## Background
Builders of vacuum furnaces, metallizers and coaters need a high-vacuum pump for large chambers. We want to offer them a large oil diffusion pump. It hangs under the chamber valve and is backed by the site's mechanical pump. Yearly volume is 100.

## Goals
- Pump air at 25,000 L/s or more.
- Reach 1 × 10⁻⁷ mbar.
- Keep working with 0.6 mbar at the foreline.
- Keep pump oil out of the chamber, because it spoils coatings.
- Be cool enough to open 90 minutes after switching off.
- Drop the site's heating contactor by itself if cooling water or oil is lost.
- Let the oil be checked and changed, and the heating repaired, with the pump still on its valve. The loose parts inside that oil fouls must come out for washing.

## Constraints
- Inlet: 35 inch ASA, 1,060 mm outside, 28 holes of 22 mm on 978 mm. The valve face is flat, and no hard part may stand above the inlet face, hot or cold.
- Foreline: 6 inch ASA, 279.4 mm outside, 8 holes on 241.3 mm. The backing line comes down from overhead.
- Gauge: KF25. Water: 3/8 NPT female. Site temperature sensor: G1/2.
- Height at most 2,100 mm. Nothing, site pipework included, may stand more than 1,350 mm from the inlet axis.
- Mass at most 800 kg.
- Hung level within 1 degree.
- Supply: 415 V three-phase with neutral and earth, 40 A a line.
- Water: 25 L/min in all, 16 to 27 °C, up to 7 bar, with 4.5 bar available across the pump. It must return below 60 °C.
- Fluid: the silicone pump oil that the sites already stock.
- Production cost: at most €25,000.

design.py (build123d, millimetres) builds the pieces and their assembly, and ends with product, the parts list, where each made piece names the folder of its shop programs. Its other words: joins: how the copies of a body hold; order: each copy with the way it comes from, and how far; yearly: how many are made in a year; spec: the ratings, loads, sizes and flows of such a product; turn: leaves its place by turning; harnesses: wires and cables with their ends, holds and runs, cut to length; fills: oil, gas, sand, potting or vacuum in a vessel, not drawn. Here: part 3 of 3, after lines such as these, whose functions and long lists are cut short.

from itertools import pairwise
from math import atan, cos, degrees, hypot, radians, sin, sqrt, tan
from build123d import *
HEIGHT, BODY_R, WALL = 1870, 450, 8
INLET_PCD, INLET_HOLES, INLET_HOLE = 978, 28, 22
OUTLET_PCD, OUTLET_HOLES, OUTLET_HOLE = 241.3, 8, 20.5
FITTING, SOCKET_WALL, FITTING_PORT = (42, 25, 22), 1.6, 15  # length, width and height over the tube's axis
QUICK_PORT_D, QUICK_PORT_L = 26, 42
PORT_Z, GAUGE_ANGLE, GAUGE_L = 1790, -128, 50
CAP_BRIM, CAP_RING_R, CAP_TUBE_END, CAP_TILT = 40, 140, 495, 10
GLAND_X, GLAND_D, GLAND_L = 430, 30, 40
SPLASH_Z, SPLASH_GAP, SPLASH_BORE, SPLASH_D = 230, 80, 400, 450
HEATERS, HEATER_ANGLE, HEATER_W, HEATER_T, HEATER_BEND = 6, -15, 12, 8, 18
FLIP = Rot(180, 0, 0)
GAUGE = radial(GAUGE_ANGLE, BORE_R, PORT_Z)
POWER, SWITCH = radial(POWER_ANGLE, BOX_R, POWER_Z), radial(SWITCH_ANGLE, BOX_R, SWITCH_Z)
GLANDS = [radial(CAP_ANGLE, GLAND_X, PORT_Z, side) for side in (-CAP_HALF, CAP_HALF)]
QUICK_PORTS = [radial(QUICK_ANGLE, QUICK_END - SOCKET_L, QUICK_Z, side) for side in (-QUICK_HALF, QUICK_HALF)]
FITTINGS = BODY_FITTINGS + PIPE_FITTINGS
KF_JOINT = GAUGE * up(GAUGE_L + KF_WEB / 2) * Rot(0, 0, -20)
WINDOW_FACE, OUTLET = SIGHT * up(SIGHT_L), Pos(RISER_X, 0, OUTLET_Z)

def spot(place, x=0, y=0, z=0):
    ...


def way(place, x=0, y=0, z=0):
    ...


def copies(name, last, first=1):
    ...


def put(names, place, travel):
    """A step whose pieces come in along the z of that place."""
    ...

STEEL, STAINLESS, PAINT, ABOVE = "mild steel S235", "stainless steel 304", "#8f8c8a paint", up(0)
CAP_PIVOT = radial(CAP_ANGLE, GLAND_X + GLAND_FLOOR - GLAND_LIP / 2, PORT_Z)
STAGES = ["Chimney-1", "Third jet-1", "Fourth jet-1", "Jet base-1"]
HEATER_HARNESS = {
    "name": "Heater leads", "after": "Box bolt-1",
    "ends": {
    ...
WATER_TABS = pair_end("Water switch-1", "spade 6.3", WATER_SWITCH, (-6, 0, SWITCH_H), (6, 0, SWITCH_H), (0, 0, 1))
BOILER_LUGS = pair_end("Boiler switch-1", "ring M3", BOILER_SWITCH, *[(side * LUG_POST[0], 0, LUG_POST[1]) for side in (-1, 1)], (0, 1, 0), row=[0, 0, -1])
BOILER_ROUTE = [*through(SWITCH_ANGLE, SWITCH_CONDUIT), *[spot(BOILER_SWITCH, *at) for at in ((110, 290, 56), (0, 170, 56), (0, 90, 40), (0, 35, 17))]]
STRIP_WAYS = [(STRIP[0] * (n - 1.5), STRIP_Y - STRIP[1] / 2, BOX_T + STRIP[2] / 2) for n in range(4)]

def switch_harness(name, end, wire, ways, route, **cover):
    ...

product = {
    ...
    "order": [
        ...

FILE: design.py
        put("@third stage", ABOVE, HEIGHT),
        {"group": "chimney", "steps": [
            {"put": ["Chimney-1"]},
            put("Splash disc-1", FLIP, SPLASH_Z),
            put("Chimney foot-1", FLIP, 30),
            put("Second jet-1", ABOVE, 450),
            put("Upper drip shield-1", ABOVE, 450),
            put(copies("Top spacer", 3), ABOVE, 30)]},
        put("@chimney", ABOVE, HEIGHT),
        *[put(name, ABOVE, 200) for name in ("Rod nut-2", "Top jet-1", *copies("Rod nut", 4, 3), "Rod washer-1")],
        {"group": "cold cap", "steps": [{"put": ["Cold cap-1"]}, put("Cold cap tube-1", ABOVE, 100)]},
        {"put": ["@cold cap"], "turn": {"at": spot(CAP_PIVOT), "axis": way(CAP_PIVOT, x=1), "angle": CAP_TILT},
         "path": [way(CAP_PIVOT * Rot(CAP_TILT, 0, 0), z=GLAND_X - CAP_TUBE_END - 2), [0, 0, 200]]},
        *[put(name, ABOVE, 30) for name in ("Cap sleeve-1", "Rod washer-2", "Rod nut-5")],
        *[put(copies(name, 2), GLANDS[0], 100) for name in ("Feedthrough gasket", "Follower", "Feedthrough nut", "Coupling")],
        put(["Centring ring-1", "Centring ring seal-1"], GAUGE, 60),
        put("Gauge blank-1", GAUGE, 60),
        *[{"put": [f"Gauge clamp half-{n}"], "path": [way(KF_JOINT, y=side), way(KF_JOINT, z=80)]} for n, side in ((2, -22), (1, 22))],
        put("Gauge clamp bolt-1", KF_JOINT * Rot(0, 90, 0), 20),
        put(["Inlet O-ring-1", "Foreline O-ring-1"], ABOVE, 20),
    ],
    "harnesses": [HEATER_HARNESS,
                  switch_harness("Water", WATER_TABS, "PTFE", STRIP_WAYS[:2], [105, spot(SWITCH, -20, -30, 30), spot(SWITCH, -10, 0, 48)]),
                  switch_harness("Boiler", BOILER_LUGS, "nickel mica glass", STRIP_WAYS[2:], [960, *BOILER_ROUTE], cover="white sleeve")],
    "spec": {
        "size": [None, None, HEIGHT], "grams": 725000, "volts": 415, "watts": 24000, "mbar": 7e-8,
        "vacuum": ["Body-1", "Boiler plate-1", "Foreline cone-1", "Elbow-1", "Riser-1", "Sight housing-1"],
        "wetted": ["Body-1", "Boiler plate-1", "Cold cap-1", "Sight glass-1", *STAGES], "meets": ["silicone oil"],
        "hot": {name: 600 for name in copies("Heater", HEATERS)},  # at most; about 400 where well clamped
        "mates": [["Inlet flange-1", f"PCD {INLET_PCD}", [0, 0, HEIGHT], [0, 0, 1]],
                  ["Foreline flange-1", f"PCD {OUTLET_PCD}", spot(OUTLET), [0, 0, 1]],
                  ["Gauge port-1", "KF25 flange", spot(GAUGE, z=GAUGE_L), way(GAUGE, z=1)],
                  ["Thermowell-1", "G1/2"], *[[name, "3/8 NPT"] for name in ("Body fitting-1", "Foreline fitting-1", "Quick cool port-1", "Coupling-1")]],
        # The installer's jumpers join all five coils in series from the top, so the water switch and a flow switch in the return pipe guard them all;
        # the rated 15 L/min takes 3.5 of the 7 bar allowed. The quick-cool coil is dry while pumping.
        "flows": [{"of": "gas under vacuum", "bar": -1, "in": [300, 0, HEIGHT - 5], "out": spot(OUTLET, -50, 0, -8), "bore": 30},
                  *[{"of": "water", "bar": 7, "in": spot(a, FITTING_PORT, 0, 18), "out": spot(b, FITTING_PORT, 0, 18), "bore": 8}
                    for a, b in zip(FITTINGS[::2], FITTINGS[1::2])],
                  *[{"of": "water", "bar": 7, "in": spot(a, z=z), "out": spot(b, z=z), "bore": 8}
                    for (a, b), z in ((GLANDS, CAP_TUBE_END - GLAND_X + 18), (QUICK_PORTS, QUICK_PORT_L - 4))]],
        "loads": [{"on": f"Lifting loop-{n}", "newtons": 2400, "way": [0, 0, 1]} for n in (2, 4, 6)],
    },
    "fills": [{"in": "Boiler plate-1", "of": "silicone oil", "litres": 11.3}],  # 18 deep, on this plate and within the body
}
